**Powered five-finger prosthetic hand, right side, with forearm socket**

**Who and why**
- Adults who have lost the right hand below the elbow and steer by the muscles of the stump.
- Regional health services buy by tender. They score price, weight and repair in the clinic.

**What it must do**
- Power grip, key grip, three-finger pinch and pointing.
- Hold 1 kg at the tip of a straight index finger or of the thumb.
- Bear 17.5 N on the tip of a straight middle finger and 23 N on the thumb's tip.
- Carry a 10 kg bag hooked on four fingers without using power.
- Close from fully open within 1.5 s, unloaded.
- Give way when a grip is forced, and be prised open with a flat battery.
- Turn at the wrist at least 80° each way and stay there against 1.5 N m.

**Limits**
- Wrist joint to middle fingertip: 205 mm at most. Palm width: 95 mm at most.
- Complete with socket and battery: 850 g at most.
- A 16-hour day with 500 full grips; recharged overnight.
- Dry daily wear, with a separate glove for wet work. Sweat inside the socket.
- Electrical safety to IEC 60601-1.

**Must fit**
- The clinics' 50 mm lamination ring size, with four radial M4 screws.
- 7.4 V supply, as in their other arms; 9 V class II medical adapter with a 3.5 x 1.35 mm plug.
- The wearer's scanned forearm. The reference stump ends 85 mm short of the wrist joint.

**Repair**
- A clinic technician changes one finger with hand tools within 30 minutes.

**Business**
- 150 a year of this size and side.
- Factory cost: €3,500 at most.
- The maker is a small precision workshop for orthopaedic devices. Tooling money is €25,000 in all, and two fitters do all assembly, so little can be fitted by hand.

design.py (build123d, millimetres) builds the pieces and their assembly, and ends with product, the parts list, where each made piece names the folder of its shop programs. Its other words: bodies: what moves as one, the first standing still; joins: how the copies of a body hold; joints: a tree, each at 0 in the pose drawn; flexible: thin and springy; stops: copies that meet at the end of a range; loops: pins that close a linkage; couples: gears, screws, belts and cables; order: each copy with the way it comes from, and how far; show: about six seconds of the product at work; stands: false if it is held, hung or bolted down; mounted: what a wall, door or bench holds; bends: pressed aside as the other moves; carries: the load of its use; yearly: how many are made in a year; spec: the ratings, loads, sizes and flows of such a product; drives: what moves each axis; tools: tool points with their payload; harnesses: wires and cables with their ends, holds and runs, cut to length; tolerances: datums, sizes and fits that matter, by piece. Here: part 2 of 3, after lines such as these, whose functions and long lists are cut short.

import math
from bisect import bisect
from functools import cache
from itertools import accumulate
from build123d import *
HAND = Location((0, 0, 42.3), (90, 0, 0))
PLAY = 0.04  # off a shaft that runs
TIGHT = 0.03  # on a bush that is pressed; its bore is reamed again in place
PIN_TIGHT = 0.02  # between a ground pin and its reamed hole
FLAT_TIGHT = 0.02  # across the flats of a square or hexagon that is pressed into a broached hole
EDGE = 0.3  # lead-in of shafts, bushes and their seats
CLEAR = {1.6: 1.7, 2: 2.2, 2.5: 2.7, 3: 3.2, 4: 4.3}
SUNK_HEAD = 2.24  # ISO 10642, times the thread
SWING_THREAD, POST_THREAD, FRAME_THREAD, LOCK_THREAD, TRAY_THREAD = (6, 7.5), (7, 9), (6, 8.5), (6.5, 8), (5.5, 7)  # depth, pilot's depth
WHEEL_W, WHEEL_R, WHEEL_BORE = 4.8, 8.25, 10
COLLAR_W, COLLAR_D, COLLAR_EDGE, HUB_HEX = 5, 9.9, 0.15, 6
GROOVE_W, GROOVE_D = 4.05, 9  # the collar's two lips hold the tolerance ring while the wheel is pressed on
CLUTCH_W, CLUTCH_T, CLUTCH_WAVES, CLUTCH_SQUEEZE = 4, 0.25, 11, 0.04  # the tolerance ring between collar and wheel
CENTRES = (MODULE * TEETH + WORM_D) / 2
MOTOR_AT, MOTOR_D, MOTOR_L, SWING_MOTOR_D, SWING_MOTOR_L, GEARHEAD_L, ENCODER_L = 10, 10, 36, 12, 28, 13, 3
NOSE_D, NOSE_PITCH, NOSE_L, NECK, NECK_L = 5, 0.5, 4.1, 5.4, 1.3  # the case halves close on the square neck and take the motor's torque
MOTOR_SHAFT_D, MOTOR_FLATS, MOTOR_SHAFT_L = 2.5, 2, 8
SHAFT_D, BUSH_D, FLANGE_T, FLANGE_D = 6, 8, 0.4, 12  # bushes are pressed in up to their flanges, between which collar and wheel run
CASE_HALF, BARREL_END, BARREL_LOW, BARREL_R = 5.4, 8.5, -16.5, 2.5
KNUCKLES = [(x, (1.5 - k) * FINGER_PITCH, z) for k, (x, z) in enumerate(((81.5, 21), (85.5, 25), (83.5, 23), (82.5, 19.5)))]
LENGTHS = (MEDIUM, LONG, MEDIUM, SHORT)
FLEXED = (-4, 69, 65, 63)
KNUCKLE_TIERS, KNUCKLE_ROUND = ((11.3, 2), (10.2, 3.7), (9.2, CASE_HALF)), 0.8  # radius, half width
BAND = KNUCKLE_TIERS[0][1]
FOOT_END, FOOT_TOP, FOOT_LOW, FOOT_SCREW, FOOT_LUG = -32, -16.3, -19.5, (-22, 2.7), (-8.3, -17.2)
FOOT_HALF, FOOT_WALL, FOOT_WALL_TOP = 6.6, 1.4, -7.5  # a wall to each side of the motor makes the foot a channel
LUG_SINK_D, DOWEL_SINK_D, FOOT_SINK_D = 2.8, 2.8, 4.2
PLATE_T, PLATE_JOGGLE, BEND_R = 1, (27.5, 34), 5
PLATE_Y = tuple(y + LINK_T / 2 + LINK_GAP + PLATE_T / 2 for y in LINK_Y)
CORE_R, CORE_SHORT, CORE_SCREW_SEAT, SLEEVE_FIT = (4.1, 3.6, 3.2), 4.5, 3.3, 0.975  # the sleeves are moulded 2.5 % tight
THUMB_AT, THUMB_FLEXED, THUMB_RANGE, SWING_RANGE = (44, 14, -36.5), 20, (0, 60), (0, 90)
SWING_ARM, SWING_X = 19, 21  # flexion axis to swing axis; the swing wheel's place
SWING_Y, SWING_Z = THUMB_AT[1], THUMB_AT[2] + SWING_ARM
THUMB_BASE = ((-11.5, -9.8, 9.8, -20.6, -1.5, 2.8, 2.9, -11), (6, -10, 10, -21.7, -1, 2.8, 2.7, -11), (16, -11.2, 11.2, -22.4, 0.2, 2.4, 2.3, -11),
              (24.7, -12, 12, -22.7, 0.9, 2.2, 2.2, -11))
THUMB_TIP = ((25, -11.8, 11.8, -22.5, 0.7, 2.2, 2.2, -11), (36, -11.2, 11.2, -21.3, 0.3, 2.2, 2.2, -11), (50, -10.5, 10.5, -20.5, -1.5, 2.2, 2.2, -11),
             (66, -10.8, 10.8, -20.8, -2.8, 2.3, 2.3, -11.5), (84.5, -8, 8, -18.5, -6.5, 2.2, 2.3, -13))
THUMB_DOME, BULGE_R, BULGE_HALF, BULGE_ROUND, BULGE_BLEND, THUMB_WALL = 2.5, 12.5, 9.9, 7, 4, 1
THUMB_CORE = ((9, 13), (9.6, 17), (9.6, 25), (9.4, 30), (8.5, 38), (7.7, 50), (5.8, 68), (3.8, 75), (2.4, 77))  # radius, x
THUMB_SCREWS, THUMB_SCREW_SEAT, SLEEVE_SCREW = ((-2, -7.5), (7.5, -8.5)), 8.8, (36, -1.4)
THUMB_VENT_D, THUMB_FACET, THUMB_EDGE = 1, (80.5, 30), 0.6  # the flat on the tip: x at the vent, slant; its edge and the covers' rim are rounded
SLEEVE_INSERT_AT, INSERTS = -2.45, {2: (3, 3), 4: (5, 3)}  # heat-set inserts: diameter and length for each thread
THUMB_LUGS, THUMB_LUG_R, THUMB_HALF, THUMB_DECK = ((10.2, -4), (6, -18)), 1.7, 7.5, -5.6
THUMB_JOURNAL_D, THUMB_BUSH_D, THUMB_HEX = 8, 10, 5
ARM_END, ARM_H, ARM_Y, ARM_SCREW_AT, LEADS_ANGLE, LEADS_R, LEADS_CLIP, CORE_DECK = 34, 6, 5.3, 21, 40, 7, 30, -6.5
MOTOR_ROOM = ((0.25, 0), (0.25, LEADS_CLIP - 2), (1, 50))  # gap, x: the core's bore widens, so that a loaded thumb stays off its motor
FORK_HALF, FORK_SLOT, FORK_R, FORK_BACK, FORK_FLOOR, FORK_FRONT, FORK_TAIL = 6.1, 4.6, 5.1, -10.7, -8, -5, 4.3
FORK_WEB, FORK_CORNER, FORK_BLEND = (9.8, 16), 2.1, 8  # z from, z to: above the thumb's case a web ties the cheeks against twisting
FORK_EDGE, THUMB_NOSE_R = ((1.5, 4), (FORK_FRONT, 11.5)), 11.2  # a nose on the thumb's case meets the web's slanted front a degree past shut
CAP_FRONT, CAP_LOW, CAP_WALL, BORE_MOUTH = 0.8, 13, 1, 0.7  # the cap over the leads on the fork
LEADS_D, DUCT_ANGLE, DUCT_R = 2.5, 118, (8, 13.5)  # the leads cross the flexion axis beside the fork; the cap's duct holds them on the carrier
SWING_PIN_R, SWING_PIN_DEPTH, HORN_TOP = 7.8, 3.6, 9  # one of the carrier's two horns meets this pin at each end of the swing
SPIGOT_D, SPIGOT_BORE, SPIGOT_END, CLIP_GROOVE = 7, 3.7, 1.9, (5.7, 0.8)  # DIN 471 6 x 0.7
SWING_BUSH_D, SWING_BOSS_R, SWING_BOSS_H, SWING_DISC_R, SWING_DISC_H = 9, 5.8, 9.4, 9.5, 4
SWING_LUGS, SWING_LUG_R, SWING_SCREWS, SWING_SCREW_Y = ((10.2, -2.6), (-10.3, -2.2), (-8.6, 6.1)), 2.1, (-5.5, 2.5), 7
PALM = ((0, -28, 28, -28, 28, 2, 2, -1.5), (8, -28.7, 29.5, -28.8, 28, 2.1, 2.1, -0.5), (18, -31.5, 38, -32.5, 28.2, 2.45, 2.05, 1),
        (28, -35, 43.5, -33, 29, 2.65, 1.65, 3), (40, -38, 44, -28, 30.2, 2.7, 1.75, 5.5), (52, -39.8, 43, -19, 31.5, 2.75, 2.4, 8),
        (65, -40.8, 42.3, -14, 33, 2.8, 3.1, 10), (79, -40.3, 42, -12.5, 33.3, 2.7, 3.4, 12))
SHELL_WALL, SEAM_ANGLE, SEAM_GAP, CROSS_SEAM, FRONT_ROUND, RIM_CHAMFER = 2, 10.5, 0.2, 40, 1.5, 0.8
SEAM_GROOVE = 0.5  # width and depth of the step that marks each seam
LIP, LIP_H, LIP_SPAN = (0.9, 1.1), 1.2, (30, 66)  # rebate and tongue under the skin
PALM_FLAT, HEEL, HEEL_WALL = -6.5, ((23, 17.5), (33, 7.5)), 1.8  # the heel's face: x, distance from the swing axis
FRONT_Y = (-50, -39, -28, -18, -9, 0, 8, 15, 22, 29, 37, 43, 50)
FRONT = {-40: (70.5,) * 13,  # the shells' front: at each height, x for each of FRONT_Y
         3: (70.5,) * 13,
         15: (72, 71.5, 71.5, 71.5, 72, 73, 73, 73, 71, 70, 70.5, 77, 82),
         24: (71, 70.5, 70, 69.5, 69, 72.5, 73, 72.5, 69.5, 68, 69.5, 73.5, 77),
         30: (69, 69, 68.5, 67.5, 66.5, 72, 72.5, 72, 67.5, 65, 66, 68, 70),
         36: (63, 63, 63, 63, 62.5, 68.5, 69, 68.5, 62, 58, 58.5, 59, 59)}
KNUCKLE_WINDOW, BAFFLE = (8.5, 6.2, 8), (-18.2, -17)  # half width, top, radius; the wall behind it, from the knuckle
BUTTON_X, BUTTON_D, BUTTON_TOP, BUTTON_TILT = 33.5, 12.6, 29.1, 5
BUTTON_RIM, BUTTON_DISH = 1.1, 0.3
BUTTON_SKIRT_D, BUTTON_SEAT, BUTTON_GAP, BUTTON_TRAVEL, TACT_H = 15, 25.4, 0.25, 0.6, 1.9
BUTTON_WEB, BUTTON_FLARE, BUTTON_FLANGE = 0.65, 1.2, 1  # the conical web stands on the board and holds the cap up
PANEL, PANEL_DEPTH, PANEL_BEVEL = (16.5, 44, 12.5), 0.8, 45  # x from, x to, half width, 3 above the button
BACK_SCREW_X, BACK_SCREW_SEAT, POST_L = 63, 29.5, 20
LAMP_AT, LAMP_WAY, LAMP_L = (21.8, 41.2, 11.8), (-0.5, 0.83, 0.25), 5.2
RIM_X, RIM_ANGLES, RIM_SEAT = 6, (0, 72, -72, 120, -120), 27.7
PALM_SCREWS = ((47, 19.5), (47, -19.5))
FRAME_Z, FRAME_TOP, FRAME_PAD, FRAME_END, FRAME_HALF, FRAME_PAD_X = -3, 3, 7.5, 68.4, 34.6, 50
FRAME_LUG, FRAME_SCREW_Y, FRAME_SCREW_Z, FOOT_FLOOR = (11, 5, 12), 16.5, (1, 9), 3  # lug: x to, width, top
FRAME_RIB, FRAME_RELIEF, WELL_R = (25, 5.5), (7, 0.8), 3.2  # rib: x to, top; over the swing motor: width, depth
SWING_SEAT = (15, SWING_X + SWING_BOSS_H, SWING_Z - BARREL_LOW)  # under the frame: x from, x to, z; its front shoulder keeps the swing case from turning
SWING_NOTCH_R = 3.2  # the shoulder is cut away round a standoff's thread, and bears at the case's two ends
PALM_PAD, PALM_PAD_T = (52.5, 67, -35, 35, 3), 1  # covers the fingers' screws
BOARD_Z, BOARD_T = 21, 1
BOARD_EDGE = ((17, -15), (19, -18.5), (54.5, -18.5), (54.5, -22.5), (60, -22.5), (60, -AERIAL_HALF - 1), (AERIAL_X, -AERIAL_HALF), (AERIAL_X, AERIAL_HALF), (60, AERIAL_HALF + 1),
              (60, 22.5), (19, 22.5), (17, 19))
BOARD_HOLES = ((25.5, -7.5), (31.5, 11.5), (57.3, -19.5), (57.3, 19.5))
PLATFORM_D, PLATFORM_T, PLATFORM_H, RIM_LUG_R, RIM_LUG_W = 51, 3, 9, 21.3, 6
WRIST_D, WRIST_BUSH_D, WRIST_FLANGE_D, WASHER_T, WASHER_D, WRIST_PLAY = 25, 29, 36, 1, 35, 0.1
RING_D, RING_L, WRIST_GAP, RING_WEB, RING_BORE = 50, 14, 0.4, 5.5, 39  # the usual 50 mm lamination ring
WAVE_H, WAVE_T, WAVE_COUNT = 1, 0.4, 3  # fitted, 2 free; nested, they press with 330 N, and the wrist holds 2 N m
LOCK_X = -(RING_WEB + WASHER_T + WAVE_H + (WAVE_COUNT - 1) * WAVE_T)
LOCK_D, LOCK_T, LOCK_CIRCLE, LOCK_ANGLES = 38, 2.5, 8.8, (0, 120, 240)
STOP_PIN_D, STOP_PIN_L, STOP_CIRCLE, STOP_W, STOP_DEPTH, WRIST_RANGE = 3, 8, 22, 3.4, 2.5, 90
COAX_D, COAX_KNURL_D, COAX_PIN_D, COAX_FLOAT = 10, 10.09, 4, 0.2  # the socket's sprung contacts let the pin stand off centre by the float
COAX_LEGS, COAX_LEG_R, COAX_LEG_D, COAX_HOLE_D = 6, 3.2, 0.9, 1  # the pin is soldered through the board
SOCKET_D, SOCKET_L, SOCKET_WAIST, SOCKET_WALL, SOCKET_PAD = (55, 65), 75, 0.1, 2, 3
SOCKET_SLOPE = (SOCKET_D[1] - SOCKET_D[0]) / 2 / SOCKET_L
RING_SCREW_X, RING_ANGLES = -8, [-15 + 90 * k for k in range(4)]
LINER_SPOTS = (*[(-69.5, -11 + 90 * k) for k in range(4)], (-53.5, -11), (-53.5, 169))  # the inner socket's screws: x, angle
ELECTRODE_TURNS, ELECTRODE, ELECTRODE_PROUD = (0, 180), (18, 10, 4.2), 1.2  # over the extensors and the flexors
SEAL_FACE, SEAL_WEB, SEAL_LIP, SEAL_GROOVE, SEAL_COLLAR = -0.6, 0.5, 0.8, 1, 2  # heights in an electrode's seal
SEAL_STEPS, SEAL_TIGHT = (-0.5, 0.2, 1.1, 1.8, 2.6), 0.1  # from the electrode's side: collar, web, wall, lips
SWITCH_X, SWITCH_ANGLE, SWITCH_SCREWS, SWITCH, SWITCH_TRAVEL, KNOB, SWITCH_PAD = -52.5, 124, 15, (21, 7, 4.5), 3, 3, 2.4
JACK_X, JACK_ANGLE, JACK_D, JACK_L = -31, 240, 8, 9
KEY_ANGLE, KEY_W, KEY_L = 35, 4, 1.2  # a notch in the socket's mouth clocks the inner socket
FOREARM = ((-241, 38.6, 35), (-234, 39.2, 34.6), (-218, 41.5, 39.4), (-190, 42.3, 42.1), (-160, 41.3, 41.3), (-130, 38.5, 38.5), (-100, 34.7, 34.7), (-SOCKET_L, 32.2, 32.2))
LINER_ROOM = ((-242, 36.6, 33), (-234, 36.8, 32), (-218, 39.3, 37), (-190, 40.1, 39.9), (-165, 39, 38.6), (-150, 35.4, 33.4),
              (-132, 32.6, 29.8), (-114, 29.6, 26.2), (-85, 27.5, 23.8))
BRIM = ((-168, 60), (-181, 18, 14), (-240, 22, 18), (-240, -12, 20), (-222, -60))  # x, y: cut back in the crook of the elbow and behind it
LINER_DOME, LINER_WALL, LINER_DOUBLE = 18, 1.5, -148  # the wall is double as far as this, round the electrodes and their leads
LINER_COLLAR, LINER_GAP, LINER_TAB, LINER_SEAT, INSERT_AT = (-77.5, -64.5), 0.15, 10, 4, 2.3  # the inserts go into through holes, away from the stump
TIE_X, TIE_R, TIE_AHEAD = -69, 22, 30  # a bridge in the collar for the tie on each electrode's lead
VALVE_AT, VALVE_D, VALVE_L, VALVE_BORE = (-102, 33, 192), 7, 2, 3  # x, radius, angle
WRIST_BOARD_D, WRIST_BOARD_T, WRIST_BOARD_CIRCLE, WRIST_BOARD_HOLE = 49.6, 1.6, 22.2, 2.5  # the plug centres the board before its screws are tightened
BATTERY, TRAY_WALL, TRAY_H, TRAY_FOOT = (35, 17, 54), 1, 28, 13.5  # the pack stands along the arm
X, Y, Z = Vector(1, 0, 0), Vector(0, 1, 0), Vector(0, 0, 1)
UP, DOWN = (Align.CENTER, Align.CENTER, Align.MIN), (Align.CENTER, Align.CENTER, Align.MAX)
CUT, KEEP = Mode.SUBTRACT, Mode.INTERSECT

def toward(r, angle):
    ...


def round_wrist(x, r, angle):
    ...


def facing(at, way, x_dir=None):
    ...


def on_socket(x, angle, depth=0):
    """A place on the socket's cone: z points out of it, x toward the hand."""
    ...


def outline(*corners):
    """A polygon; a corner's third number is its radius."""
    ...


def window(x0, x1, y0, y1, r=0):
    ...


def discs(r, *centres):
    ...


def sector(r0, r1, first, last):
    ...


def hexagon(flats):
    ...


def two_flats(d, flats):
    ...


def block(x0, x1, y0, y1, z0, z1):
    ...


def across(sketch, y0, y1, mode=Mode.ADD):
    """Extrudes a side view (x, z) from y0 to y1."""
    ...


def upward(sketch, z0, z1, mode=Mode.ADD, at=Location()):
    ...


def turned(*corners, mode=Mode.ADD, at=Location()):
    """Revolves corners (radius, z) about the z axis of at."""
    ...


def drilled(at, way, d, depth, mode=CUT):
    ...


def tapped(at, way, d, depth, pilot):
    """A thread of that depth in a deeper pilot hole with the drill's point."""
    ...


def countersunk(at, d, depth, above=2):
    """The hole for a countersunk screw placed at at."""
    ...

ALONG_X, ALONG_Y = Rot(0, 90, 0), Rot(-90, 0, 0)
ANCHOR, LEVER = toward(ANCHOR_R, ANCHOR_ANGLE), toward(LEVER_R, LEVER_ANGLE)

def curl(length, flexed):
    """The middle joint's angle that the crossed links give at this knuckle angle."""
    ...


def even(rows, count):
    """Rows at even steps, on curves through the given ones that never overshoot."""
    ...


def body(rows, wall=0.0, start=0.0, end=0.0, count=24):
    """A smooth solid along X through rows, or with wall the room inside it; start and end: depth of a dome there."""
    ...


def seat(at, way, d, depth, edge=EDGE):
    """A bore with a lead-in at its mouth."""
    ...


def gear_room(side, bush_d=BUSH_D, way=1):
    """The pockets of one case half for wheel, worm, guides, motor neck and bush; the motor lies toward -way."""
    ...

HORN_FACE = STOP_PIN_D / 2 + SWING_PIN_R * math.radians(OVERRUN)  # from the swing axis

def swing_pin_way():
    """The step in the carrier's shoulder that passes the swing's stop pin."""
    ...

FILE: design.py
def make_thumb_carrier():
    """The fork that holds the thumb's fixed wheel, on the hollow spigot that the swing drive turns."""
    wheel = SWING_X - THUMB_AT[0]
    groove, axis = wheel - CASE_HALF - 0.1, Pos(0, 0, SWING_ARM) * ALONG_X
    rear, front, end = (SHAFT_D - PLAY) / 2, (SPIGOT_D - PLAY) / 2, wheel - CASE_HALF - SPIGOT_END
    top = SWING_ARM + FORK_TAIL
    with BuildPart() as carrier:
        across(discs(FORK_R), -FORK_HALF, FORK_HALF)
        across(outline((-4, -1.5), FORK_EDGE[0], (*FORK_EDGE[1], 3), (FORK_FRONT, top), (FORK_BACK, top), (FORK_BACK, 10.8)), -FORK_HALF, FORK_HALF)
        fillet(carrier.edges().filter_by(Axis.Y).sort_by_distance(Z * FORK_R)[0], FORK_BLEND)
        add(swing_pin_way(), mode=CUT)
        add(block(FORK_BACK, FORK_FLOOR, -FORK_HALF, -HORN_FACE, top, SWING_ARM + HORN_TOP))  # stops the opposed thumb
        add(block(FORK_BACK, FORK_FLOOR, FORK_HALF, HORN_TOP, SWING_ARM - FORK_HALF, SWING_ARM - HORN_FACE))  # stops it beside the index
        for z0, z1 in ((-10, FORK_WEB[0]), (FORK_WEB[1], 30)):
            extrude(Plane.YZ.offset(FORK_FLOOR) * window(-FORK_SLOT, FORK_SLOT, z0, z1, FORK_CORNER), amount=20, mode=CUT)
        across(hexagon(THUMB_HEX - FLAT_TIGHT), -FORK_HALF, FORK_HALF, CUT)
        turned((0, end), (rear - EDGE, end), (rear, end + EDGE), (rear, groove - CLIP_GROOVE[1]), (CLIP_GROOVE[0] / 2, groove - CLIP_GROOVE[1]), (CLIP_GROOVE[0] / 2, groove), (rear, groove),
               (rear, wheel + COLLAR_W / 2), (front, wheel + COLLAR_W / 2), (front, FORK_BACK), (0, FORK_BACK), at=axis)
        upward(hexagon(HUB_HEX), wheel - COLLAR_W / 2, wheel + COLLAR_W / 2, at=axis * Rot(0, 0, 90))
        seat((FORK_FLOOR, 0, SWING_ARM), -X, SPIGOT_BORE, FORK_FLOOR - end, BORE_MOUTH)  # the thumb's leads twist in here
        seat((end, 0, SWING_ARM), X, SPIGOT_BORE, 1)
    return carrier.part


def duct(wall):
    """The way of the thumb's leads up the fork's inner cheek, or what is wall larger."""
    half, inset = LEADS_D / 2 + wall, CAP_WALL - wall
    with BuildSketch() as flat:
        add(Rot(0, 0, DUCT_ANGLE) * window(DUCT_R[0], DUCT_R[1] + 4, -half, half))
        add(outline((FORK_BACK + inset, CAP_LOW + inset), (CAP_FRONT - inset, CAP_LOW + inset), (CAP_FRONT - inset, SWING_ARM + FORK_TAIL + wall, 3 + wall),
                    (FORK_BACK + inset, SWING_ARM + FORK_TAIL + wall, 2 + wall)))
        add(outline(toward(DUCT_R[1], DUCT_ANGLE), (FORK_FRONT + wall, CAP_LOW - 1), (FORK_FRONT + 2 + wall, CAP_LOW + 2), (FORK_FLOOR, CAP_LOW + 2)))
    return flat.sketch


def make_carrier_cap():
    """Holds the thumb's leads on the fork, and covers them as far as the spigot; its tongue lies in the fork's slot."""
    top, flank = SWING_ARM + FORK_TAIL, -FORK_HALF - LEADS_D
    with BuildPart() as cap:
        across(outline((FORK_FRONT, CAP_LOW), (CAP_FRONT, CAP_LOW), (CAP_FRONT, top + CAP_WALL, 4), (FORK_FLOOR + 0.2, top + CAP_WALL), (FORK_FLOOR + 0.2, top), (FORK_FRONT, top)), -FORK_HALF, FORK_HALF)
        across(duct(CAP_WALL), -FORK_HALF, flank - CAP_WALL)
        upward(window(-20, CAP_FRONT, flank - CAP_WALL, FORK_HALF, 1.4), 0, top + CAP_WALL, KEEP)
        add(block(FORK_FLOOR + 0.2, FORK_FRONT, 0.1 - FORK_SLOT, FORK_SLOT - 0.1, top - 1.5, top))
        across(outline((FORK_FRONT, CAP_LOW + CAP_WALL), (CAP_FRONT - CAP_WALL, CAP_LOW + CAP_WALL), (CAP_FRONT - CAP_WALL, top, 3), (FORK_FRONT, top)), -FORK_HALF, FORK_SLOT, CUT)
        across(duct(0), -FORK_HALF, flank, CUT)
    return cap.part


def swing_half(side):
    with BuildPart() as half:
        across(discs(SWING_DISC_R), 0, side * SWING_DISC_H)
        across(discs(SWING_LUG_R, *SWING_LUGS), 0, side * SWING_DISC_H)
        across(outline((-MOTOR_AT, -2), (-MOTOR_AT, -6), (BARREL_END, -6), (BARREL_END + 2.5, -4.4), (BARREL_END, -2)), 0, side * SWING_DISC_H)
        across(outline((BARREL_END, -4.5, 0.5), (BARREL_END, BARREL_LOW, BARREL_R), (-MOTOR_AT, BARREL_LOW), (-MOTOR_AT, -4.5, 0.5)), 0, side * CASE_HALF)
        across(discs(SWING_BOSS_R), 0, SWING_BOSS_H if side > 0 else -CASE_HALF)
        across(window(-5.3, 5.3, -6, 0), 0, side * CASE_HALF)
        if side > 0:
            across(outline((-8.5, BARREL_LOW), (5.3, BARREL_LOW), (5.3, 0), (-4, 0), (-8.5, -8, 2)), 0, SWING_BOSS_H)
            for x in SWING_SCREWS:
                tapped((x, SWING_SCREW_Y, BARREL_LOW), Z, 2.5, *SWING_THREAD)
            seat((0, SWING_BOSS_H, -SWING_PIN_R), -Y, STOP_PIN_D - PIN_TIGHT, SWING_PIN_DEPTH)
            drilled((0, SWING_BOSS_H, -SWING_PIN_R), -Y, STOP_PIN_D - 0.2, SWING_PIN_DEPTH + 0.6)
            gear_room(side, SWING_BUSH_D)
        else:
            gear_room(side)
        across(discs((2 if side > 0 else CLEAR[2]) / 2, *SWING_LUGS), 0, side * SWING_DISC_H, CUT)
    return half.part


def make_swing_case():
    return swing_half(1)


def make_swing_lid():
    return swing_half(-1)


THUMB_AXIS = Pos(0, 0, -CENTRES) * ALONG_X
CHANNEL = Pos(0, 0, -CENTRES) * Rot(LEADS_ANGLE, 0, 0)


def make_thumb_core():
    start, end = THUMB_CORE[0][1], THUMB_CORE[-1][1]
    slot = ((start, THUMB_HALF + EDGE), (start + 2 * EDGE, THUMB_HALF), (ARM_END + 0.3, THUMB_HALF))  # for the case's arms, with a lead-in
    with BuildPart() as core:
        turned((0, start), *THUMB_CORE, (0, end), at=THUMB_AXIS)
        turned((0, 0), *[(MOTOR_D / 2 + gap, x) for gap, x in MOTOR_ROOM], (3.5, end - 7), (0, end - 5), mode=CUT, at=THUMB_AXIS)
        upward(outline(*slot, *[(x, -y) for x, y in slot[::-1]]), -CENTRES - ARM_H / 2 - 0.1, -CENTRES + ARM_H / 2 + 0.1, CUT)
        for x0, x1, half in ((0, LEADS_CLIP - 2, 1.7), (0, LEADS_CLIP + 2, 0.7), (LEADS_CLIP + 2, MOTOR_AT + MOTOR_L + 12, 1.5)):  # the leads' way, with a slit clip
            add(CHANNEL * block(x0, x1, -half, half, 0, 12), mode=CUT)
        upward(discs(LEADS_D / 2), 0, LEADS_CLIP + 2, CUT, CHANNEL * Pos(0, 0, LEADS_R) * ALONG_X)
        add(block(0, 24, -10, 10, CORE_DECK, 5), mode=CUT)  # room for their slack
        for side in (1, -1):
            countersunk(facing((ARM_SCREW_AT, side * (THUMB_HALF + 1.9), -CENTRES), Y * side), 2, 3)
        drilled((SLEEVE_SCREW[0], 0, 2), -Z, INSERTS[2][0], 10)
    return core.part


def thumb_mandrel():
    """The room inside the thumb's sleeve."""
    with BuildPart() as room:
        turned((0, 10), (THUMB_CORE[2][0] * SLEEVE_FIT, 10), *[(r * SLEEVE_FIT, x) for r, x in THUMB_CORE[2:]], (0, THUMB_CORE[-1][1]), at=THUMB_AXIS)
        upward(discs(THUMB_VENT_D / 2), THUMB_CORE[-1][1], THUMB_TIP[-1][0] + 2, at=THUMB_AXIS)  # lets the air out as the sleeve goes on
    return room.part


def thumb_skin():
    x, floor = SLEEVE_SCREW
    with BuildPart() as skin:
        add(body(THUMB_TIP, end=THUMB_DOME, count=36))
        split(bisect_by=Plane(Pos(THUMB_FACET[0], 0, -CENTRES) * Rot(0, 90 - THUMB_FACET[1], 0)), keep=Keep.BOTTOM)
        fillet(skin.faces().filter_by(GeomType.PLANE).sort_by(Axis.X)[-1].edges(), THUMB_EDGE)
        turned((0, -3), (1.2, -3), (1.2, 0), (2.5, 0), (2.7, 3), (0, 3), mode=CUT, at=Pos(x, 0, floor))
    return skin.part


def make_thumb_sleeve():
    with BuildPart() as sleeve:
        add(thumb_skin())
        add(thumb_mandrel(), mode=CUT)
    return sleeve.part


def bulge(wall, mode):
    r, h = BULGE_R - wall, BULGE_HALF - wall
    turned((0, -h), (r, -h, BULGE_ROUND - wall), (r, h, BULGE_ROUND - wall), (0, h), mode=mode, at=facing((0, 0, 0), Y, -Z))


@cache
def make_thumb_cover():
    room = 0.25
    with BuildPart() as cover:
        add(body(THUMB_BASE, start=7, count=30))
        fillet(cover.faces().sort_by(Axis.X)[-1].edges(), THUMB_EDGE)
        bulge(0, Mode.ADD)
        fillet(cover.faces().filter_by(lambda face: face.geom_type != GeomType.BSPLINE and face.center().X < BULGE_R).edges().filter_by(GeomType.BSPLINE), BULGE_BLEND)
        add(block(-20, 30, SEAM_GAP / 2, 20, -30, 20), mode=KEEP)
        bulge(THUMB_WALL, CUT)
        turned((0, 10.5), (8.9, 10.5), (9.3, 13), (9.9, 17), (10.3, 25), (0, 25), mode=CUT, at=THUMB_AXIS)
        across(outline((-BARREL_END - room, -2.5), (-BARREL_END - room, BARREL_LOW - room, BARREL_R), (12, BARREL_LOW - room), (12, -1.5), (0, -1.5)), 0, CASE_HALF + room, CUT)
        across(window(-4.5 - room, 14, -CENTRES - ARM_H / 2 - room, -4, 1), 0, THUMB_HALF, CUT)
        x, z = THUMB_LUGS[1]
        across(window(x - 2, x + 2, z - 2, -CENTRES, 1.8), 0, BAND + 1.2, CUT)
        across(outline((0, 0), toward(20, 107), (-20, 15), (-20, -7), (-6, -4.8)), 0, FORK_HALF + 0.3, CUT)  # the carrier's way
        for x, z in THUMB_SCREWS:
            drilled((x, THUMB_HALF, z), Y, 5.6, BULGE_HALF - THUMB_WALL - THUMB_HALF + 0.2, Mode.ADD)
            drilled((x, 0, z), Y, CLEAR[2], 15)
            drilled((x, THUMB_SCREW_SEAT, z), Y, 4.4, 5)
    return cover.part


def make_inner_thumb_cover():
    with BuildPart() as cover:
        add(make_thumb_cover())
        across(sector(DUCT_R[0] - 0.4, BULGE_R, DUCT_ANGLE - 19, DUCT_ANGLE + THUMB_RANGE[1] + 19), FORK_HALF - 0.3, BULGE_HALF + 1, CUT)  # the duct's way
        drilled((5, 6.9, -2.6), (13, -2.4, -2.6), LEADS_D + 1, 13, CUT)  # the leads' groove
        mirror(about=Plane.XZ, mode=Mode.REPLACE)
    return cover.part


# ---------------------------------------------------------------- palm
FOOT_SCREWS = [(x + FOOT_SCREW[0], y + side * FOOT_SCREW[1], z + FOOT_LOW - FOOT_FLOOR) for x, y, z in KNUCKLES for side in (1, -1)]
FRAME_SCREWS = [(side * FRAME_SCREW_Y, z) for side in (1, -1) for z in FRAME_SCREW_Z]
SWING_MOUNTS = [(SWING_X + SWING_SCREW_Y, SWING_Y + x) for x in SWING_SCREWS]


def make_frame():
    (lug_end, lug_w, lug_top), rear = FRAME_LUG, PLATFORM_T
    inner, outer = FRAME_SCREW_Y - lug_w / 2, FRAME_SCREW_Y + lug_w / 2
    with BuildPart() as frame:
        upward(outline((rear, -outer), (34, -outer, 8), (42, -23, 8), (FRAME_PAD_X - 1, -FRAME_HALF, 2), (FRAME_END, -FRAME_HALF, 2), (FRAME_END, FRAME_HALF, 2),
                       (FRAME_PAD_X - 1, FRAME_HALF, 2), (41, 23, 8), (24, 23, 3), (20, outer, 4), (rear, outer), (rear, inner), (16, inner, 4), (16, -inner, 4), (rear, -inner)), FRAME_Z, FRAME_TOP)
        upward(window(36, 46, -14, 14, 4), FRAME_Z, FRAME_TOP, CUT)
        add(block(FRAME_PAD_X, FRAME_END, -17, 17, FRAME_TOP, FRAME_PAD))
        for side in (1, -1):
            add(block(rear, lug_end, side * inner, side * outer, FRAME_TOP, lug_top))
            add(block(lug_end, FRAME_RIB[0], side * inner, side * outer, FRAME_TOP, FRAME_RIB[1]))
        wide, deep = FRAME_RELIEF
        add(block(*SWING_SEAT[:2], -FRAME_HALF, FRAME_HALF, FRAME_Z, SWING_SEAT[2]), mode=CUT)
        upward(discs(SWING_NOTCH_R, (SWING_SEAT[1], BOARD_HOLES[1][1])), FRAME_Z, SWING_SEAT[2], CUT)
        upward(window(SWING_X - wide / 2, SWING_X + wide / 2, -FRAME_HALF, SWING_Y - MOTOR_AT + 2.5, 3.2), FRAME_Z, SWING_SEAT[2] + deep, CUT)
        for x, y, z in KNUCKLES:  # a seat and a locating shoulder for each finger's foot
            half = FOOT_HALF + 0.05
            upward(window(min(x + FOOT_END, FRAME_PAD_X) - 2.2, FRAME_END + 5, y - half - 3 * (y < 0), y + half + 3 * (y > 0), 2.1), z + FOOT_LOW, lug_top, CUT)
        for x, y, z in FOOT_SCREWS:
            drilled((x, y, z), Z, CLEAR[2], FOOT_FLOOR)
            drilled((x, y, z), -Z, FOOT_SINK_D, 10)
        for points, d in ((BOARD_HOLES, 2), (PALM_SCREWS, 2.5), (SWING_MOUNTS, CLEAR[2.5])):
            upward(discs(d / 2, *points), FRAME_Z, FRAME_TOP, CUT)
        tapped((BACK_SCREW_X, 0, FRAME_PAD), -Z, 2.5, *POST_THREAD)
        for y, z in FRAME_SCREWS:
            tapped((rear, y, z), X, 2.5, *FRAME_THREAD)
    return frame.part


def front_limit(wall):
    """All that lies ahead of the shells' waved front."""
    wires = []
    for z, *row in even([(z, *row) for z, row in FRONT.items()], 24):
        edge = [Vector(x - wall, y, z) for x, y in zip(row, FRONT_Y)]
        rest = [edge[-1], Vector(95, FRONT_Y[-1], z), Vector(95, FRONT_Y[0], z), edge[0]]
        wires.append(Wire([Edge.make_spline(edge, parameters=list(FRONT_Y)), *(Edge.make_line(p, q) for p, q in zip(rest, rest[1:]))]))
    return Solid.make_loft(wires)

def palm_hollow(wall):
    """The hollow of the hand: a flat palm, and the heel's face, which is a cone about the swing axis."""
    (back, wide), (front, narrow) = HEEL
    with BuildPart() as hollow:
        add(block(back - wall, 90, -60, 60, -50, PALM_FLAT + wall))
        loft([Plane.YZ.offset(x - wall) * outline((-70, SWING_Z - r), (SWING_Y + r, SWING_Z - r, r), (SWING_Y + r, 10), (-70, 10))
              for x, r in ((back - 1, wide + 1 - 0.4 * wall), (front, narrow - 0.4 * wall))], mode=CUT)
    return hollow.part


SEAM = Rot(0, -SEAM_ANGLE, 0)
LAMP = facing(LAMP_AT, LAMP_WAY) * Pos(0, 0, -LAMP_L)


@cache
def shell():
    """The palm's whole skin, before it is parted into three."""
    half, top, corner = KNUCKLE_WINDOW
    with BuildPart() as room:
        add(body(PALM, SHELL_WALL))
        add(block(PLATFORM_H + 0.3, 90, -60, 60, -50, 50), mode=KEEP)
        add(front_limit(HEEL_WALL), mode=CUT)
        add(palm_hollow(HEEL_WALL), mode=CUT)
        for x, y, z in KNUCKLES:
            add(block(x + BAFFLE[0], x + BAFFLE[1], y - half, y + half, z - 4, 40), mode=CUT)
    with BuildPart() as skin:
        add(body(PALM))
        add(front_limit(0), mode=CUT)
        fillet(skin.faces().sort_by(Axis.X)[-1].edges(), FRONT_ROUND)
        r = PALM[0][2]
        turned((r - RIM_CHAMFER - 1, -1), (r + 3, -1), (r + 3, RIM_CHAMFER + 3), mode=CUT, at=ALONG_X)
        add(palm_hollow(0), mode=CUT)
        add(room.part, mode=CUT)
        drilled((-1, 0, 0), X, PLATFORM_D + 0.2, PLATFORM_H + 1.3)
        for x, y, z in KNUCKLES:
            at = Pos(x, z)
            across(at * discs(KNUCKLE_TIERS[1][0] + 0.5), y - half, y + half, CUT)
            across(at * discs(KNUCKLE_TIERS[0][0] + 0.9), y - 3.3, y + 3.3, CUT)
            across(at * window(-18, 0, FOOT_LOW - 0.3, -4), y - FOOT_HALF - 0.3, y + FOOT_HALF + 0.3, CUT)
            extrude(Plane.YZ.offset(x) * Pos(y, z) * outline((-half, -15), (half, -15), (half, top, corner), (-half, top, corner)), amount=BAFFLE[1] + 0.1, mode=CUT)
            for side in (1, -1):  # the side plates' eyes swing in here
                across(at * outline((0, -4), (0, top), (BAFFLE[1] + 0.1, top, 3.4), (BAFFLE[1] + 0.1, -4)), y + side * (PLATE_Y[0] - PLATE_T), y + side * half, CUT)
        for angle in RIM_ANGLES:
            drilled(round_wrist(RIM_X, 20, angle), round_wrist(0, 1, angle), CLEAR[2.5], 12)
            drilled(round_wrist(RIM_X, RIM_SEAT, angle), round_wrist(0, 1, angle), 5.2, 5)
        drilled((HEEL[1][0] - 3, SWING_Y, SWING_Z), X, SPIGOT_D + 0.6, 4)
    return skin.part


def make_back_shell():
    with BuildPart() as panel:
        extrude(Pos(0, 0, BUTTON_TOP + 3) * window(*PANEL[:2], -PANEL[2], PANEL[2], 9), amount=7, dir=-Z, taper=PANEL_BEVEL)
        add(Pos(0, 0, -PANEL_DEPTH) * body(PALM), mode=CUT)
    with BuildPart() as rebate:
        add(SEAM * block(LIP_SPAN[0] - 0.5, LIP_SPAN[1] + 0.5, -60, 60, -1, LIP_H + 0.2))
        add(body(PALM, LIP[0]), mode=KEEP)
    with BuildPart() as back:
        add(shell())
        add(SEAM * block(-20, 100, -60, 60, SEAM_GAP, 60), mode=KEEP)
        add(rebate.part, mode=CUT)
        turned((0, BUTTON_SEAT), (9, BUTTON_SEAT), (9, 27.4), (0, 27.4), at=Pos(BUTTON_X, 0))
        turned((0, -2.5), (8.6, -2.5), (8.6, -0.9), (0, -0.9), at=Pos(BUTTON_X, 0, BUTTON_TOP) * Rot(0, -BUTTON_TILT, 0))
        add(panel.part, mode=CUT)
        drilled((BUTTON_X, 0, 20), Z, BUTTON_D + 0.4, 20)
        drilled((BACK_SCREW_X, 0, FRAME_PAD + POST_L), Z, 7.2, 4, Mode.ADD)
        drilled((BACK_SCREW_X, 0, 20), Z, CLEAR[2.5], 20)
        drilled((BACK_SCREW_X, 0, BACK_SCREW_SEAT), Z, 5.4, 10)
        turned((0, 1), (2.6, 1), (2.6, 3), (0, 3), at=LAMP)
        turned((0, -1), (2.1, -1), (2.1, 1), (1.55, 1), (1.55, 8), (0, 8), mode=CUT, at=LAMP)
    return back.part


def palm_side(gap):
    """What the palm cover takes of the lower skin: all ahead of the cross seam, and a tongue down to the swing axis."""
    with BuildPart() as zone:
        add(block(CROSS_SEAM - gap, 100, -60, 60, -50, 50))
        add(block(HEEL[1][0] - 5, 50, SWING_Y - FORK_HALF - 0.4 - gap, SWING_Y + HORN_TOP + 0.4 + gap, SWING_Z - gap, 0))  # the heel cover goes on past fork and horn
    return zone.part


@cache
def lower_shell():
    with BuildPart() as tongue:
        add(SEAM * block(*LIP_SPAN, -60, 60, -1, LIP_H))
        add(body(PALM, LIP[1]), mode=KEEP)
        add(SEAM * block(-20, 100, -60, 60, -60, 0))
    with BuildPart() as grooves:
        add(SEAM * block(-20, 100, -60, 60, -SEAM_GROOVE, 1))
        add(block(CROSS_SEAM - SEAM_GAP / 2, CROSS_SEAM + SEAM_GROOVE, -60, 60, -50, 50))
        add(body(PALM, SEAM_GROOVE), mode=CUT)
    with BuildPart() as lower:
        add(shell())
        add(tongue.part, mode=KEEP)
        add(grooves.part, mode=CUT)
    return lower.part


def make_heel_cover():
    with BuildPart() as heel:
        add(lower_shell())
        add(palm_side(SEAM_GAP), mode=CUT)
    return heel.part


def make_palm_cover():
    with BuildPart() as palm:
        add(lower_shell())
        add(palm_side(0), mode=KEEP)
        upward(discs(3.5, *PALM_SCREWS), PALM_FLAT + 1, FRAME_Z)
        for x, y in PALM_SCREWS:
            countersunk(facing((x, y, PALM_FLAT + 0.1), -Z), 2.5, 6)
        half = STOP_PIN_D / 2 + 0.3
        extrude(Plane.YZ * Pos(SWING_Y, SWING_Z) * window(-half, half, 0, SWING_PIN_R + half, half - 0.1), amount=CROSS_SEAM - 4, mode=CUT)  # the swing's stop pin
        wells = [at[:2] for at in FOOT_SCREWS]  # a finger is unscrewed through these, with cover and thumb in place
        upward(discs(WELL_R, *wells), PALM_FLAT + 1, FRAME_Z - 0.3)
        upward(discs(FOOT_SINK_D / 2 + 0.1, *wells), PALM_FLAT, FRAME_Z, CUT)
    return palm.part


def make_palm_pad():
    with BuildPart() as pad:
        upward(window(*PALM_PAD), 0, PALM_PAD_T)
    return pad.part


BOARD_TOP = BOARD_Z + BOARD_T
BUTTON_FOOT = BOARD_TOP + BUTTON_TRAVEL


def button_top():
    skirt, top = BUTTON_SKIRT_D / 2, Pos(0, 0, BUTTON_TOP) * Rot(0, -BUTTON_TILT, 0)
    with BuildPart() as cap:
        turned((0, BOARD_TOP), (skirt + BUTTON_FLARE, BOARD_TOP), (skirt, BUTTON_SEAT - BUTTON_FLANGE), (skirt - 0.1, BUTTON_SEAT), (BUTTON_D / 2, BUTTON_SEAT), (BUTTON_D / 2 - 0.1, 32), (0, 32))
        split(bisect_by=Plane(top), keep=Keep.BOTTOM)
        fillet(cap.faces().sort_by(Axis.Z)[-1].edges(), 0.4)
        dish = BUTTON_D / 2 - BUTTON_RIM
        turned((0, -BUTTON_DISH), (dish - BUTTON_DISH, -BUTTON_DISH), (dish + 1, 1), (0, 1), mode=CUT, at=top)
    return cap.part


def button_room():
    """The hollows under the cap: inside the web, a ring that ends the travel, and the stem that presses the switch."""
    stem, web, under = BOARD_TOP + TACT_H + BUTTON_GAP, BUTTON_SKIRT_D / 2 - BUTTON_WEB, BUTTON_SEAT - BUTTON_FLANGE
    with BuildPart() as room:
        turned((0, BOARD_TOP), (web + BUTTON_FLARE, BOARD_TOP), (web, under), (6.3, under), (6.2, BUTTON_FOOT), (5.1, BUTTON_FOOT), (4.8, 27), (1.8, 27), (1.5, stem), (0, stem))
    return room.part


def make_button():
    with BuildPart() as cap:
        add(button_top())
        add(button_room(), mode=CUT)
    return cap.part


def make_main_board():
    with BuildPart() as board:
        upward(outline(*BOARD_EDGE), 0, BOARD_T)
        upward(discs(CLEAR[2] / 2, *BOARD_HOLES), 0, BOARD_T, CUT)
    return board.part


# ---------------------------------------------------------------- wrist and socket
def make_platform():
    r, spigot, bore = PLATFORM_D / 2, (WRIST_D - WRIST_PLAY) / 2, COAX_D / 2
    with BuildPart() as platform:
        turned((bore, LOCK_X), (spigot - 0.5, LOCK_X), (spigot, LOCK_X + 0.5), (spigot, 0), (r, 0), (r, PLATFORM_T), (bore, PLATFORM_T), at=ALONG_X)
        with BuildSketch(Plane.YZ.offset(PLATFORM_T)):
            for angle in RIM_ANGLES:
                add(Rot(0, 0, -angle) * window(-RIM_LUG_W / 2, RIM_LUG_W / 2, RIM_LUG_R, r + 2, 1))
            Circle(r, mode=KEEP)
        extrude(amount=PLATFORM_H - PLATFORM_T)
        for angle in RIM_ANGLES:
            drilled(round_wrist(RIM_X, RIM_LUG_R - 1, angle), round_wrist(0, 1, angle), 2.5, 8)
        for y, z in FRAME_SCREWS:
            countersunk(facing((0.1, y, z), -X), 2.5, PLATFORM_T, 0.1)
        for angle in LOCK_ANGLES:
            tapped(round_wrist(LOCK_X, LOCK_CIRCLE, angle), X, 2.5, *LOCK_THREAD)
        drilled(round_wrist(0, STOP_CIRCLE, 180), X, STOP_PIN_D - PIN_TIGHT, PLATFORM_T)
    return platform.part


STOP_ARC = 2 * (WRIST_RANGE - math.degrees((STOP_W - STOP_PIN_D) / 2 / STOP_CIRCLE))
WRIST_BOARD_ANGLES = (SWITCH_ANGLE, SWITCH_ANGLE + 180)


def make_wrist_ring():
    r = RING_D / 2
    with BuildPart() as ring:
        turned((r, -WRIST_GAP), (r, 0.5 - RING_L), (r - 0.5, -RING_L), (RING_BORE / 2, -RING_L), (RING_BORE / 2, -RING_WEB), (WRIST_BUSH_D / 2, -RING_WEB),
               (WRIST_BUSH_D / 2, -WASHER_T), (WRIST_FLANGE_D / 2 + 0.5, -WASHER_T), (WRIST_FLANGE_D / 2 + 0.5, -WRIST_GAP), at=ALONG_X)
        with BuildSketch(Plane.YZ):  # the stop pin's groove
            SlotArc(Edge.make_three_point_arc(*[toward(STOP_CIRCLE, -90 + k * STOP_ARC / 2) for k in (-1, 0, 1)]), STOP_W)
        extrude(amount=-STOP_DEPTH, mode=CUT)
        for angle in RING_ANGLES:
            drilled(round_wrist(RING_SCREW_X, RING_BORE / 2 - 1, angle), round_wrist(0, 1, angle), 4, 8)
        for angle in WRIST_BOARD_ANGLES:
            tapped(round_wrist(-RING_L, WRIST_BOARD_CIRCLE, angle), X, 2, *TRAY_THREAD)
    return ring.part


def make_wrist_bush():
    r, end = WRIST_BUSH_D / 2 + TIGHT, 0.2 - RING_WEB
    with BuildPart() as part:
        turned((WRIST_D / 2, -0.5), (WRIST_D / 2 + 0.5, 0), (WRIST_FLANGE_D / 2, 0), (WRIST_FLANGE_D / 2, -WASHER_T), (r, -WASHER_T), (r, end + EDGE), (r - EDGE, end), (WRIST_D / 2, end))
    return part.part


def make_friction_washer():
    with BuildPart() as washer:
        Cylinder(WASHER_D / 2, WASHER_T, align=UP)
        Hole(WRIST_D / 2 + 0.1)
    return washer.part


def make_lock_plate():
    """Presses the wave springs; its rim keeps the hand from lifting more than 0.15."""
    rim = -LOCK_X - RING_WEB - 0.15
    with BuildPart() as plate:
        turned((COAX_D / 2 + 0.25, 0), (WASHER_D / 2 + 0.4, 0), (WASHER_D / 2 + 0.4, rim), (LOCK_D / 2, rim), (LOCK_D / 2, -LOCK_T), (COAX_D / 2 + 0.25, -LOCK_T), at=ALONG_X)
        for angle in LOCK_ANGLES:
            countersunk(facing(round_wrist(-LOCK_T, LOCK_CIRCLE, angle), -X), 2.5, LOCK_T)
    return plate.part


RING_SCREWS = [facing(round_wrist(RING_SCREW_X, SOCKET_D[0] / 2 + 0.4, a), round_wrist(0, 1, a)) for a in RING_ANGLES]
LINER_SCREWS = [on_socket(x, a, -0.5) for x, a in LINER_SPOTS]
SWITCH_MOUNTS = [on_socket(SWITCH_X, SWITCH_ANGLE, -0.1) * Pos(k * SWITCH_SCREWS / 2, 0) for k in (1, -1)]


def mouth_key(room=0.0):
    return Rot(-KEY_ANGLE, 0, 0) * block(-SOCKET_L - 1, KEY_L - SOCKET_L + room, -KEY_W / 2 - room, KEY_W / 2 + room, SOCKET_D[1] / 2 - 4, SOCKET_D[1] / 2 - 0.5 + 5 * room)


def make_socket():
    # sintered nylon under gloss lacquer
    r, mouth, bore = SOCKET_D[0] / 2, SOCKET_D[1] / 2, RING_D / 2 + 0.15
    with BuildPart() as socket:
        with BuildSketch() as profile:
            with BuildLine():
                outer = [(-WRIST_GAP, r), (-SOCKET_L / 2, (r + mouth) / 2 - SOCKET_WAIST), (-SOCKET_L, mouth)]
                inner = [(-RING_L - 2, r - SOCKET_WALL + RING_L * SOCKET_SLOPE), *[(x, y - SOCKET_WALL) for x, y in outer[1:]]]
                Spline(*outer)
                Line(outer[-1], inner[-1])
                Spline(*inner)
                Polyline(inner[0], (-RING_L, bore), (-1, bore), (-WRIST_GAP, bore + 0.5), outer[0])
            make_face()
            fillet([profile.vertices().sort_by_distance((*p, 0))[0] for p in outer[::2]], 0.6)
        revolve(axis=Axis.X)
        for x, angle, length, width, thick in ((SWITCH_X, SWITCH_ANGLE, *SWITCH[:2], SWITCH_PAD), (JACK_X, JACK_ANGLE, 13, 13, SOCKET_PAD)):
            upward(window(-length / 2, length / 2, -width / 2, width / 2, 2), -thick, -1.5, at=on_socket(x, angle))
        add(mouth_key(0.2), mode=CUT)
        for at in RING_SCREWS + LINER_SCREWS:
            countersunk(at, 4, 5)
        for at in SWITCH_MOUNTS:
            countersunk(at, 3, 5)
        slot = (KNOB + SWITCH_TRAVEL) / 2 + 0.2
        upward(window(-slot, slot, -KNOB / 2 - 0.3, KNOB / 2 + 0.3), -5, 1, CUT, on_socket(SWITCH_X, SWITCH_ANGLE))
        turned((0, -5), (JACK_D / 2 + 0.1, -5), (JACK_D / 2 + 0.1, -0.6), (5.3, -0.6), (5.3, 1), (0, 1), mode=CUT, at=on_socket(JACK_X, JACK_ANGLE))
    return socket.part


VALVE_SEAT = facing(round_wrist(*VALVE_AT), round_wrist(0, 1, VALVE_AT[2]))


def on_liner(turn):
    """An electrode's place in the wall of the stump's room: z points out of it, x toward the hand."""
    behind, (x, _, b), ahead = LINER_ROOM[-4:-1]
    out, slope = round_wrist(0, 1, turn), (behind[2] - ahead[2]) / (ahead[0] - behind[0])
    return facing(round_wrist(x, b, turn), out + X * slope, X - out * slope)


def round_electrode(by):
    x, y = ELECTRODE[0] / 2 + by, ELECTRODE[1] / 2 + by
    return window(-x, x, -y, y, 2 + by)


def limb(rows, more=0.0, dome=0.0):
    """A solid through these ovals, or what is more larger all round."""
    rows = [(x + more * (dome > 0 and x == rows[-1][0]), a + more, b + more) for x, a, b in rows]
    return body(tuple((x, -a, a, -b, b, 2, 2, 0) for x, a, b in rows), end=dome and dome + more, count=48)


def liner_collar():
    """What lies inside the socket: a ring and two tabs for the inserts, and the leads' bridges."""
    cone = lambda x, less=0: (SOCKET_D[0] / 2 - x * SOCKET_SLOPE - SOCKET_WALL - LINER_GAP - less, x)
    root, end = LINER_COLLAR
    with BuildPart() as ring:
        drilled(X * root, X, SOCKET_D[1], end - root, Mode.ADD)
        for x, angle in LINER_SPOTS[4:]:
            upward(window(-SOCKET_L - x, LINER_TAB / 2, -LINER_TAB / 2, LINER_TAB / 2, 4), -10, 0, at=on_socket(x, angle))
        turned(cone(root, LINER_SEAT), cone(root), cone(-RING_L), cone(-RING_L, LINER_SEAT), mode=KEEP, at=ALONG_X)
        for x, angle in LINER_SPOTS:
            upward(discs(INSERTS[4][0] / 2), -10, 0, CUT, on_socket(x, angle))
        for turn in ELECTRODE_TURNS:
            at = Rot(-turn - TIE_AHEAD, 0, 0) * Pos(TIE_X, 0, TIE_R)
            add(at * block(-4, 4, -1.5, 1.5, 0, 5))
            add(at * block(-2.5, 2.5, -2, 2, 1.5, 4.2), mode=CUT)
    return ring.part


def make_inner_socket():
    groove, shoulder = SEAL_FACE + SEAL_LIP, LINER_COLLAR[0]
    with BuildPart() as hollow:
        add(limb(FOREARM, -LINER_WALL))
        add(block(LINER_DOUBLE, shoulder, -60, 60, -60, 60), mode=KEEP)
        drilled(X * shoulder, X, SOCKET_D[1] - 2 * LINER_SEAT, 5, Mode.ADD)
        add(limb(LINER_ROOM, LINER_WALL, LINER_DOME), mode=CUT)
        for turn in ELECTRODE_TURNS:
            upward(round_electrode(SEAL_STEPS[4] + 1), -3, groove + SEAL_GROOVE, CUT, on_liner(turn))
        turned((0, -12), (3, -12), (3, -6), (VALVE_D / 2 + 1.5, -3), (VALVE_D / 2 + 4.5, 3), (0, 3), mode=CUT, at=VALVE_SEAT)
    with BuildPart() as liner:
        add(limb(FOREARM))
        add(limb(LINER_ROOM, dome=LINER_DOME), mode=CUT)
        upward(outline((0, -60), (0, 60), *BRIM), -60, 60, KEEP)  # the prosthetist rounds this edge by hand
        add(hollow.part, mode=CUT)
        add(liner_collar())
        add(mouth_key())
        for at in map(on_liner, ELECTRODE_TURNS):
            upward(round_electrode(SEAL_STEPS[3] - SEAL_TIGHT), -4, 3, CUT, at)
            for z0, z1 in ((-4, groove), (groove + SEAL_GROOVE, 3)):
                upward(round_electrode(SEAL_STEPS[4] + 0.1), z0, z1, CUT, at)
        r = VALVE_D / 2 + 0.05  # a fingertip reaches the valve
        turned((0, 3), (r + 3, 3), (r, 0), (r, -VALVE_L), (VALVE_BORE / 2, -VALVE_L), (VALVE_BORE / 2, -14), (0, -14), mode=CUT, at=VALVE_SEAT)
    return liner.part


def seal_outside():
    top = SEAL_FACE + 2 * SEAL_LIP + SEAL_GROOVE
    with BuildPart() as seal:
        upward(round_electrode(SEAL_STEPS[3]), SEAL_FACE, top)
        for z in (SEAL_FACE, top - SEAL_LIP):
            upward(round_electrode(SEAL_STEPS[4]), z, z + SEAL_LIP)
    return seal.part


def seal_room():
    with BuildPart() as room:
        upward(round_electrode(SEAL_STEPS[2]), SEAL_FACE + SEAL_WEB, 4)
        upward(round_electrode(SEAL_STEPS[1]), SEAL_FACE, SEAL_FACE + SEAL_COLLAR, CUT)
        upward(round_electrode(SEAL_STEPS[0] - SEAL_TIGHT), SEAL_FACE, 4)
    return room.part


def make_electrode_seal():
    """A grommet that shuts the window against sweat and air; its thin web lets the electrode follow the skin."""
    with BuildPart() as seal:
        add(seal_outside())
        add(seal_room(), mode=CUT)
    return seal.part


def make_battery_tray():
    x, y = BATTERY[0] / 2 + 0.4, BATTERY[1] / 2 + 0.4
    with BuildPart() as tray:
        upward(window(-x - TRAY_WALL, x + TRAY_WALL, -y - TRAY_WALL, y + TRAY_WALL, 2), 0, TRAY_H)
        upward(Rot(0, 0, 90) * two_flats(WRIST_BOARD_D - 0.6, 2 * TRAY_FOOT), 0, 2 * TRAY_WALL)
        upward(window(-x, x, -y, y, 1), TRAY_WALL, TRAY_H, CUT)
        upward(discs(CLEAR[2] / 2, (WRIST_BOARD_CIRCLE, 0), (-WRIST_BOARD_CIRCLE, 0)), 0, TRAY_H, CUT)
    return tray.part


def make_wrist_board():
    with BuildPart() as board:
        Cylinder(WRIST_BOARD_D / 2, WRIST_BOARD_T, align=UP)
        with Locations((WRIST_BOARD_CIRCLE, 0), (-WRIST_BOARD_CIRCLE, 0)):
            Hole(WRIST_BOARD_HOLE / 2)
        with PolarLocations(COAX_LEG_R, COAX_LEGS, 90):
            Hole(COAX_HOLE_D / 2)
    return board.part


# ---------------------------------------------------------------- bought parts
def make_motor(d, length):
    """Gearhead, coreless motor and encoder behind z = 0; five leads leave its rear face."""
    r = d / 2
    with BuildPart() as motor:
        joints = [p for z in (GEARHEAD_L, length - ENCODER_L) for p in ((r, 0.2 - z), (r - 0.2, -z), (r, -0.2 - z))]
        turned((0, NOSE_L), (NOSE_D / 2, NOSE_L), (NOSE_D / 2, 0), (r - 0.8, 0), (r, -0.8), *joints, (r, -length, 0.5), (0, -length))
        Box(NECK - PLAY, NECK - PLAY, NECK_L, align=UP)
        drilled(Z * NOSE_L, -Z, MOTOR_SHAFT_D, NOSE_L + 3)
        drilled(Z * -2, -Z, 7, 2.1)
    return motor.part


def make_thumb_motor():
    with BuildPart() as motor:
        add(make_motor(MOTOR_D, MOTOR_L))
        add(block(-1.45, 1.45, -3.05, 3.05, -MOTOR_L, 2.5 - MOTOR_L), mode=CUT)  # JST SH socket, five pins
    return motor.part


def make_motor_shaft():
    with BuildPart() as shaft:
        upward(discs(3.4), -4.05, -2.05)  # the last planet carrier
        upward(discs((MOTOR_SHAFT_D - PLAY) / 2), -3, NOSE_L)
        upward(two_flats(MOTOR_SHAFT_D - PLAY, MOTOR_FLATS - PLAY), NOSE_L, MOTOR_SHAFT_L)
    return shaft.part


def make_screw(kind, d, length):
    """kind: "cap" ISO 4762, "button" ISO 7380, "sunk" ISO 10642, "pan" ISO 7045, or a "slotted" spectacle screw."""
    r = d / 2
    head = {"cap": [(0.75 * d + 0.4, 0), (0.75 * d + 0.4, d, 0.2)], "button": [(0.94 * d, 0), (0.94 * d, 0.1 * d), (0.74 * d, 0.42 * d, d / 2), (0.4 * d, 0.56 * d)],
            "sunk": [(SUNK_HEAD * r, 0)], "pan": [(d, 0), (d, 0.8 * d, 0.45 * d)], "slotted": [(1.25, 0), (1.25, 0.9, 0.3)]}[kind]
    top = head[-1][1]
    with BuildPart() as screw:
        turned((0, -length), (0.76 * r, -length), (r, 0.24 * r - length), (r, r - SUNK_HEAD * r if kind == "sunk" else 0), *head, (0, top))
        if kind in ("cap", "button", "sunk"):
            upward(hexagon({2: 1.3, 2.5: 1.5, 3: 2, 4: 2.5}[d] * (1.25 if kind == "cap" else 1)), top - 0.45 * d, top, CUT)
        else:
            reach = d if kind == "slotted" else r
            for turn in (0,) if kind == "slotted" else (0, 90):
                upward(window(-reach, reach, -0.2, 0.2), top / 2, top, CUT, Rot(0, 0, turn))
    return screw.part


def make_dowel(d, length, edge):
    with BuildPart() as pin:
        Cylinder(d / 2, length, align=UP)
        chamfer(pin.edges().filter_by(GeomType.CIRCLE), edge)
    return pin.part


def make_standoff(d, length, stud):
    with BuildPart() as post:
        upward(hexagon(2 * d), 0, length)
        upward(discs(d / 2), -stud, 0)
        drilled(Z * length, -Z, d, 6)
    return post.part


def make_insert(thread):
    d, length = INSERTS[thread]
    with BuildPart() as insert:
        Cylinder(d / 2, length, align=DOWN)
        Hole(thread / 2)
    return insert.part


def make_circlip():
    r = CLIP_GROOVE[0] / 2
    with BuildPart() as ring:
        with BuildSketch():
            add(discs(r + 1.05, (0, 0.25)))
            add(window(-3.1, 3.1, -r - 2.5, -1.7, 1))
            Circle(r, mode=CUT)
            add(window(-0.75, 0.75, -6, 0), mode=CUT)
            add(discs(0.6, (-1.95, -3.9), (1.95, -3.9)), mode=CUT)
        extrude(amount=0.7)
    return ring.part


def make_clutch_ring():
    """A split band of spring steel; its waves are drawn solid, and squeezed."""
    inner, step = (GROOVE_D - CLUTCH_SQUEEZE) / 2, 360 / CLUTCH_WAVES
    with BuildPart() as ring:
        with BuildSketch():
            for k in range(CLUTCH_WAVES):
                add(Rot(0, 0, (k + 0.5) * step) * outline((inner, -1), (inner + 0.8, -0.3), (inner + 0.8, 0.3), (inner, 1)))
            Circle((WHEEL_BORE + CLUTCH_SQUEEZE) / 2, mode=KEEP)
        extrude(amount=CLUTCH_W / 2 - 0.4, both=True)
        Cylinder(inner + CLUTCH_T, CLUTCH_W)
        Hole(inner)
        add(block(0, WHEEL_BORE, -0.15, 0.15, -CLUTCH_W, CLUTCH_W), mode=CUT)
    return ring.part


def make_valve():
    with BuildPart() as valve:
        turned((0, 0), (1, 0), (1, -0.6), (2.5, -0.6), (2.5, 0), (VALVE_D / 2, 0), (VALVE_D / 2, -VALVE_L), (VALVE_BORE / 2, -VALVE_L), (VALVE_BORE / 2, -1.2), (0, -1.2))
    return valve.part


def make_wave_spring():
    wave = (WAVE_H - WAVE_T) / 2
    rims = [Edge.make_spline([(*toward(d / 2, a), wave + wave * math.cos(math.radians(3 * a))) for a in range(0, 360, 10)], periodic=True) for d in (WRIST_D + 0.3, WASHER_D)]
    with BuildPart() as spring:
        extrude(Face.make_surface_from_curves(*rims), amount=WAVE_T, dir=Z)
    return spring.part


def make_coax_socket():
    with BuildPart() as socket:
        turned((0, -0.5), (COAX_PIN_D / 2 + COAX_FLOAT, -0.5), (COAX_PIN_D / 2 + COAX_FLOAT, -10.5), (COAX_D / 2 - EDGE, -10.5), (COAX_KNURL_D / 2, -10), (COAX_KNURL_D / 2, PLATFORM_T),
               (6, PLATFORM_T), (6, PLATFORM_T + 1), (0, PLATFORM_T + 1))
    return socket.part


def make_coax_pin():
    with BuildPart() as pin:
        turned((0, -RING_L), (5, -RING_L), (5, -11), (COAX_PIN_D / 2, -11), (COAX_PIN_D / 2, -1, 1), (0, -1))
        with Locations((0, 0, -RING_L)), PolarLocations(COAX_LEG_R, COAX_LEGS, 90):
            Cylinder(COAX_LEG_D / 2, WRIST_BOARD_T - 0.1, align=DOWN)
    return pin.part


def make_battery():
    with BuildPart() as pack:
        Box(*BATTERY, align=UP)
        fillet(pack.edges(), 1.5)
    return pack.part


def make_electrode():
    face, back = -ELECTRODE_PROUD, ELECTRODE[2] - ELECTRODE_PROUD
    with BuildPart() as electrode:
        upward(round_electrode(0), face, SEAL_FACE)
        upward(round_electrode(SEAL_STEPS[0]), SEAL_FACE, SEAL_FACE + SEAL_COLLAR)
        upward(round_electrode(0), SEAL_FACE + SEAL_COLLAR, back)
        chamfer(electrode.edges().group_by(Axis.Z)[-1], 0.5)
        for x in (-6, 0, 6):  # titanium contacts, which stand proud of the inner socket and press on the skin
            upward(window(x - 1.8, x + 1.8, -3.5, 3.5, 1.5), face - 0.6, face)
    return electrode.part


def make_switch_body():
    length, width, deep = SWITCH
    slot = (KNOB + SWITCH_TRAVEL) / 2
    with BuildPart() as switch:
        upward(window(-length / 2, length / 2, -width / 2, width / 2, 2), -3, 0)
        add(block(-5.5, 5.5, -width / 2, width / 2, -deep, 0))
        upward(discs(1.5, (SWITCH_SCREWS / 2, 0), (-SWITCH_SCREWS / 2, 0)), -3, 0, CUT)
        add(block(-slot, slot, -KNOB / 2 - 0.05, KNOB / 2 + 0.05, -1, 0), mode=CUT)
        add(block(-slot - 1.5, slot + 1.5, -2.55, 2.55, -3.05, -0.95), mode=CUT)
    return switch.part


def make_switch_slider():
    with BuildPart() as slider:
        add(block(-KNOB, KNOB, -2.5, 2.5, -3, -1))
        upward(window(-KNOB / 2, KNOB / 2, -KNOB / 2, KNOB / 2, 0.4), -1, SWITCH_PAD + 3)
    return slider.part


def make_jack():
    with BuildPart() as jack:
        turned((0, -JACK_L), (JACK_D / 2, -JACK_L), (JACK_D / 2, 0), (5.1, 0), (5.1, 1.5, 0.5), (1.95, 1.5), (1.95, -7), (0.65, -7), (0.65, 0), (0, 0))
    return jack.part


def make_jack_nut():
    with BuildPart() as nut:
        upward(hexagon(10), -2, 0)
        Hole(JACK_D / 2)
    return nut.part


def make_lamp():
    with BuildPart() as lamp:
        turned((0, 0), (1.9, 0), (1.9, 1), (1.5, 1), (1.5, LAMP_L, 1.4), (0, LAMP_L))
        upward(discs(0.25, (1.25, 0), (-1.25, 0)), -4, 0)
    return lamp.part


# ---------------------------------------------------------------- places in the product
CURLED = [curl(length, flexed) for length, flexed in zip(LENGTHS, FLEXED)]
CASES = [HAND * Pos(at) for at in KNUCKLES]
FIRSTS = [at * Rot(0, flexed, 0) for at, flexed in zip(CASES, FLEXED)]
MIDDLES = [at * Pos(length, 0, 0) for at, length in zip(FIRSTS, LENGTHS)]
TIPS = [at * Rot(0, curled, 0) for at, curled in zip(MIDDLES, CURLED)]
ANCHORS = [at * Pos(ANCHOR[0], 0, ANCHOR[1]) for at in CASES]
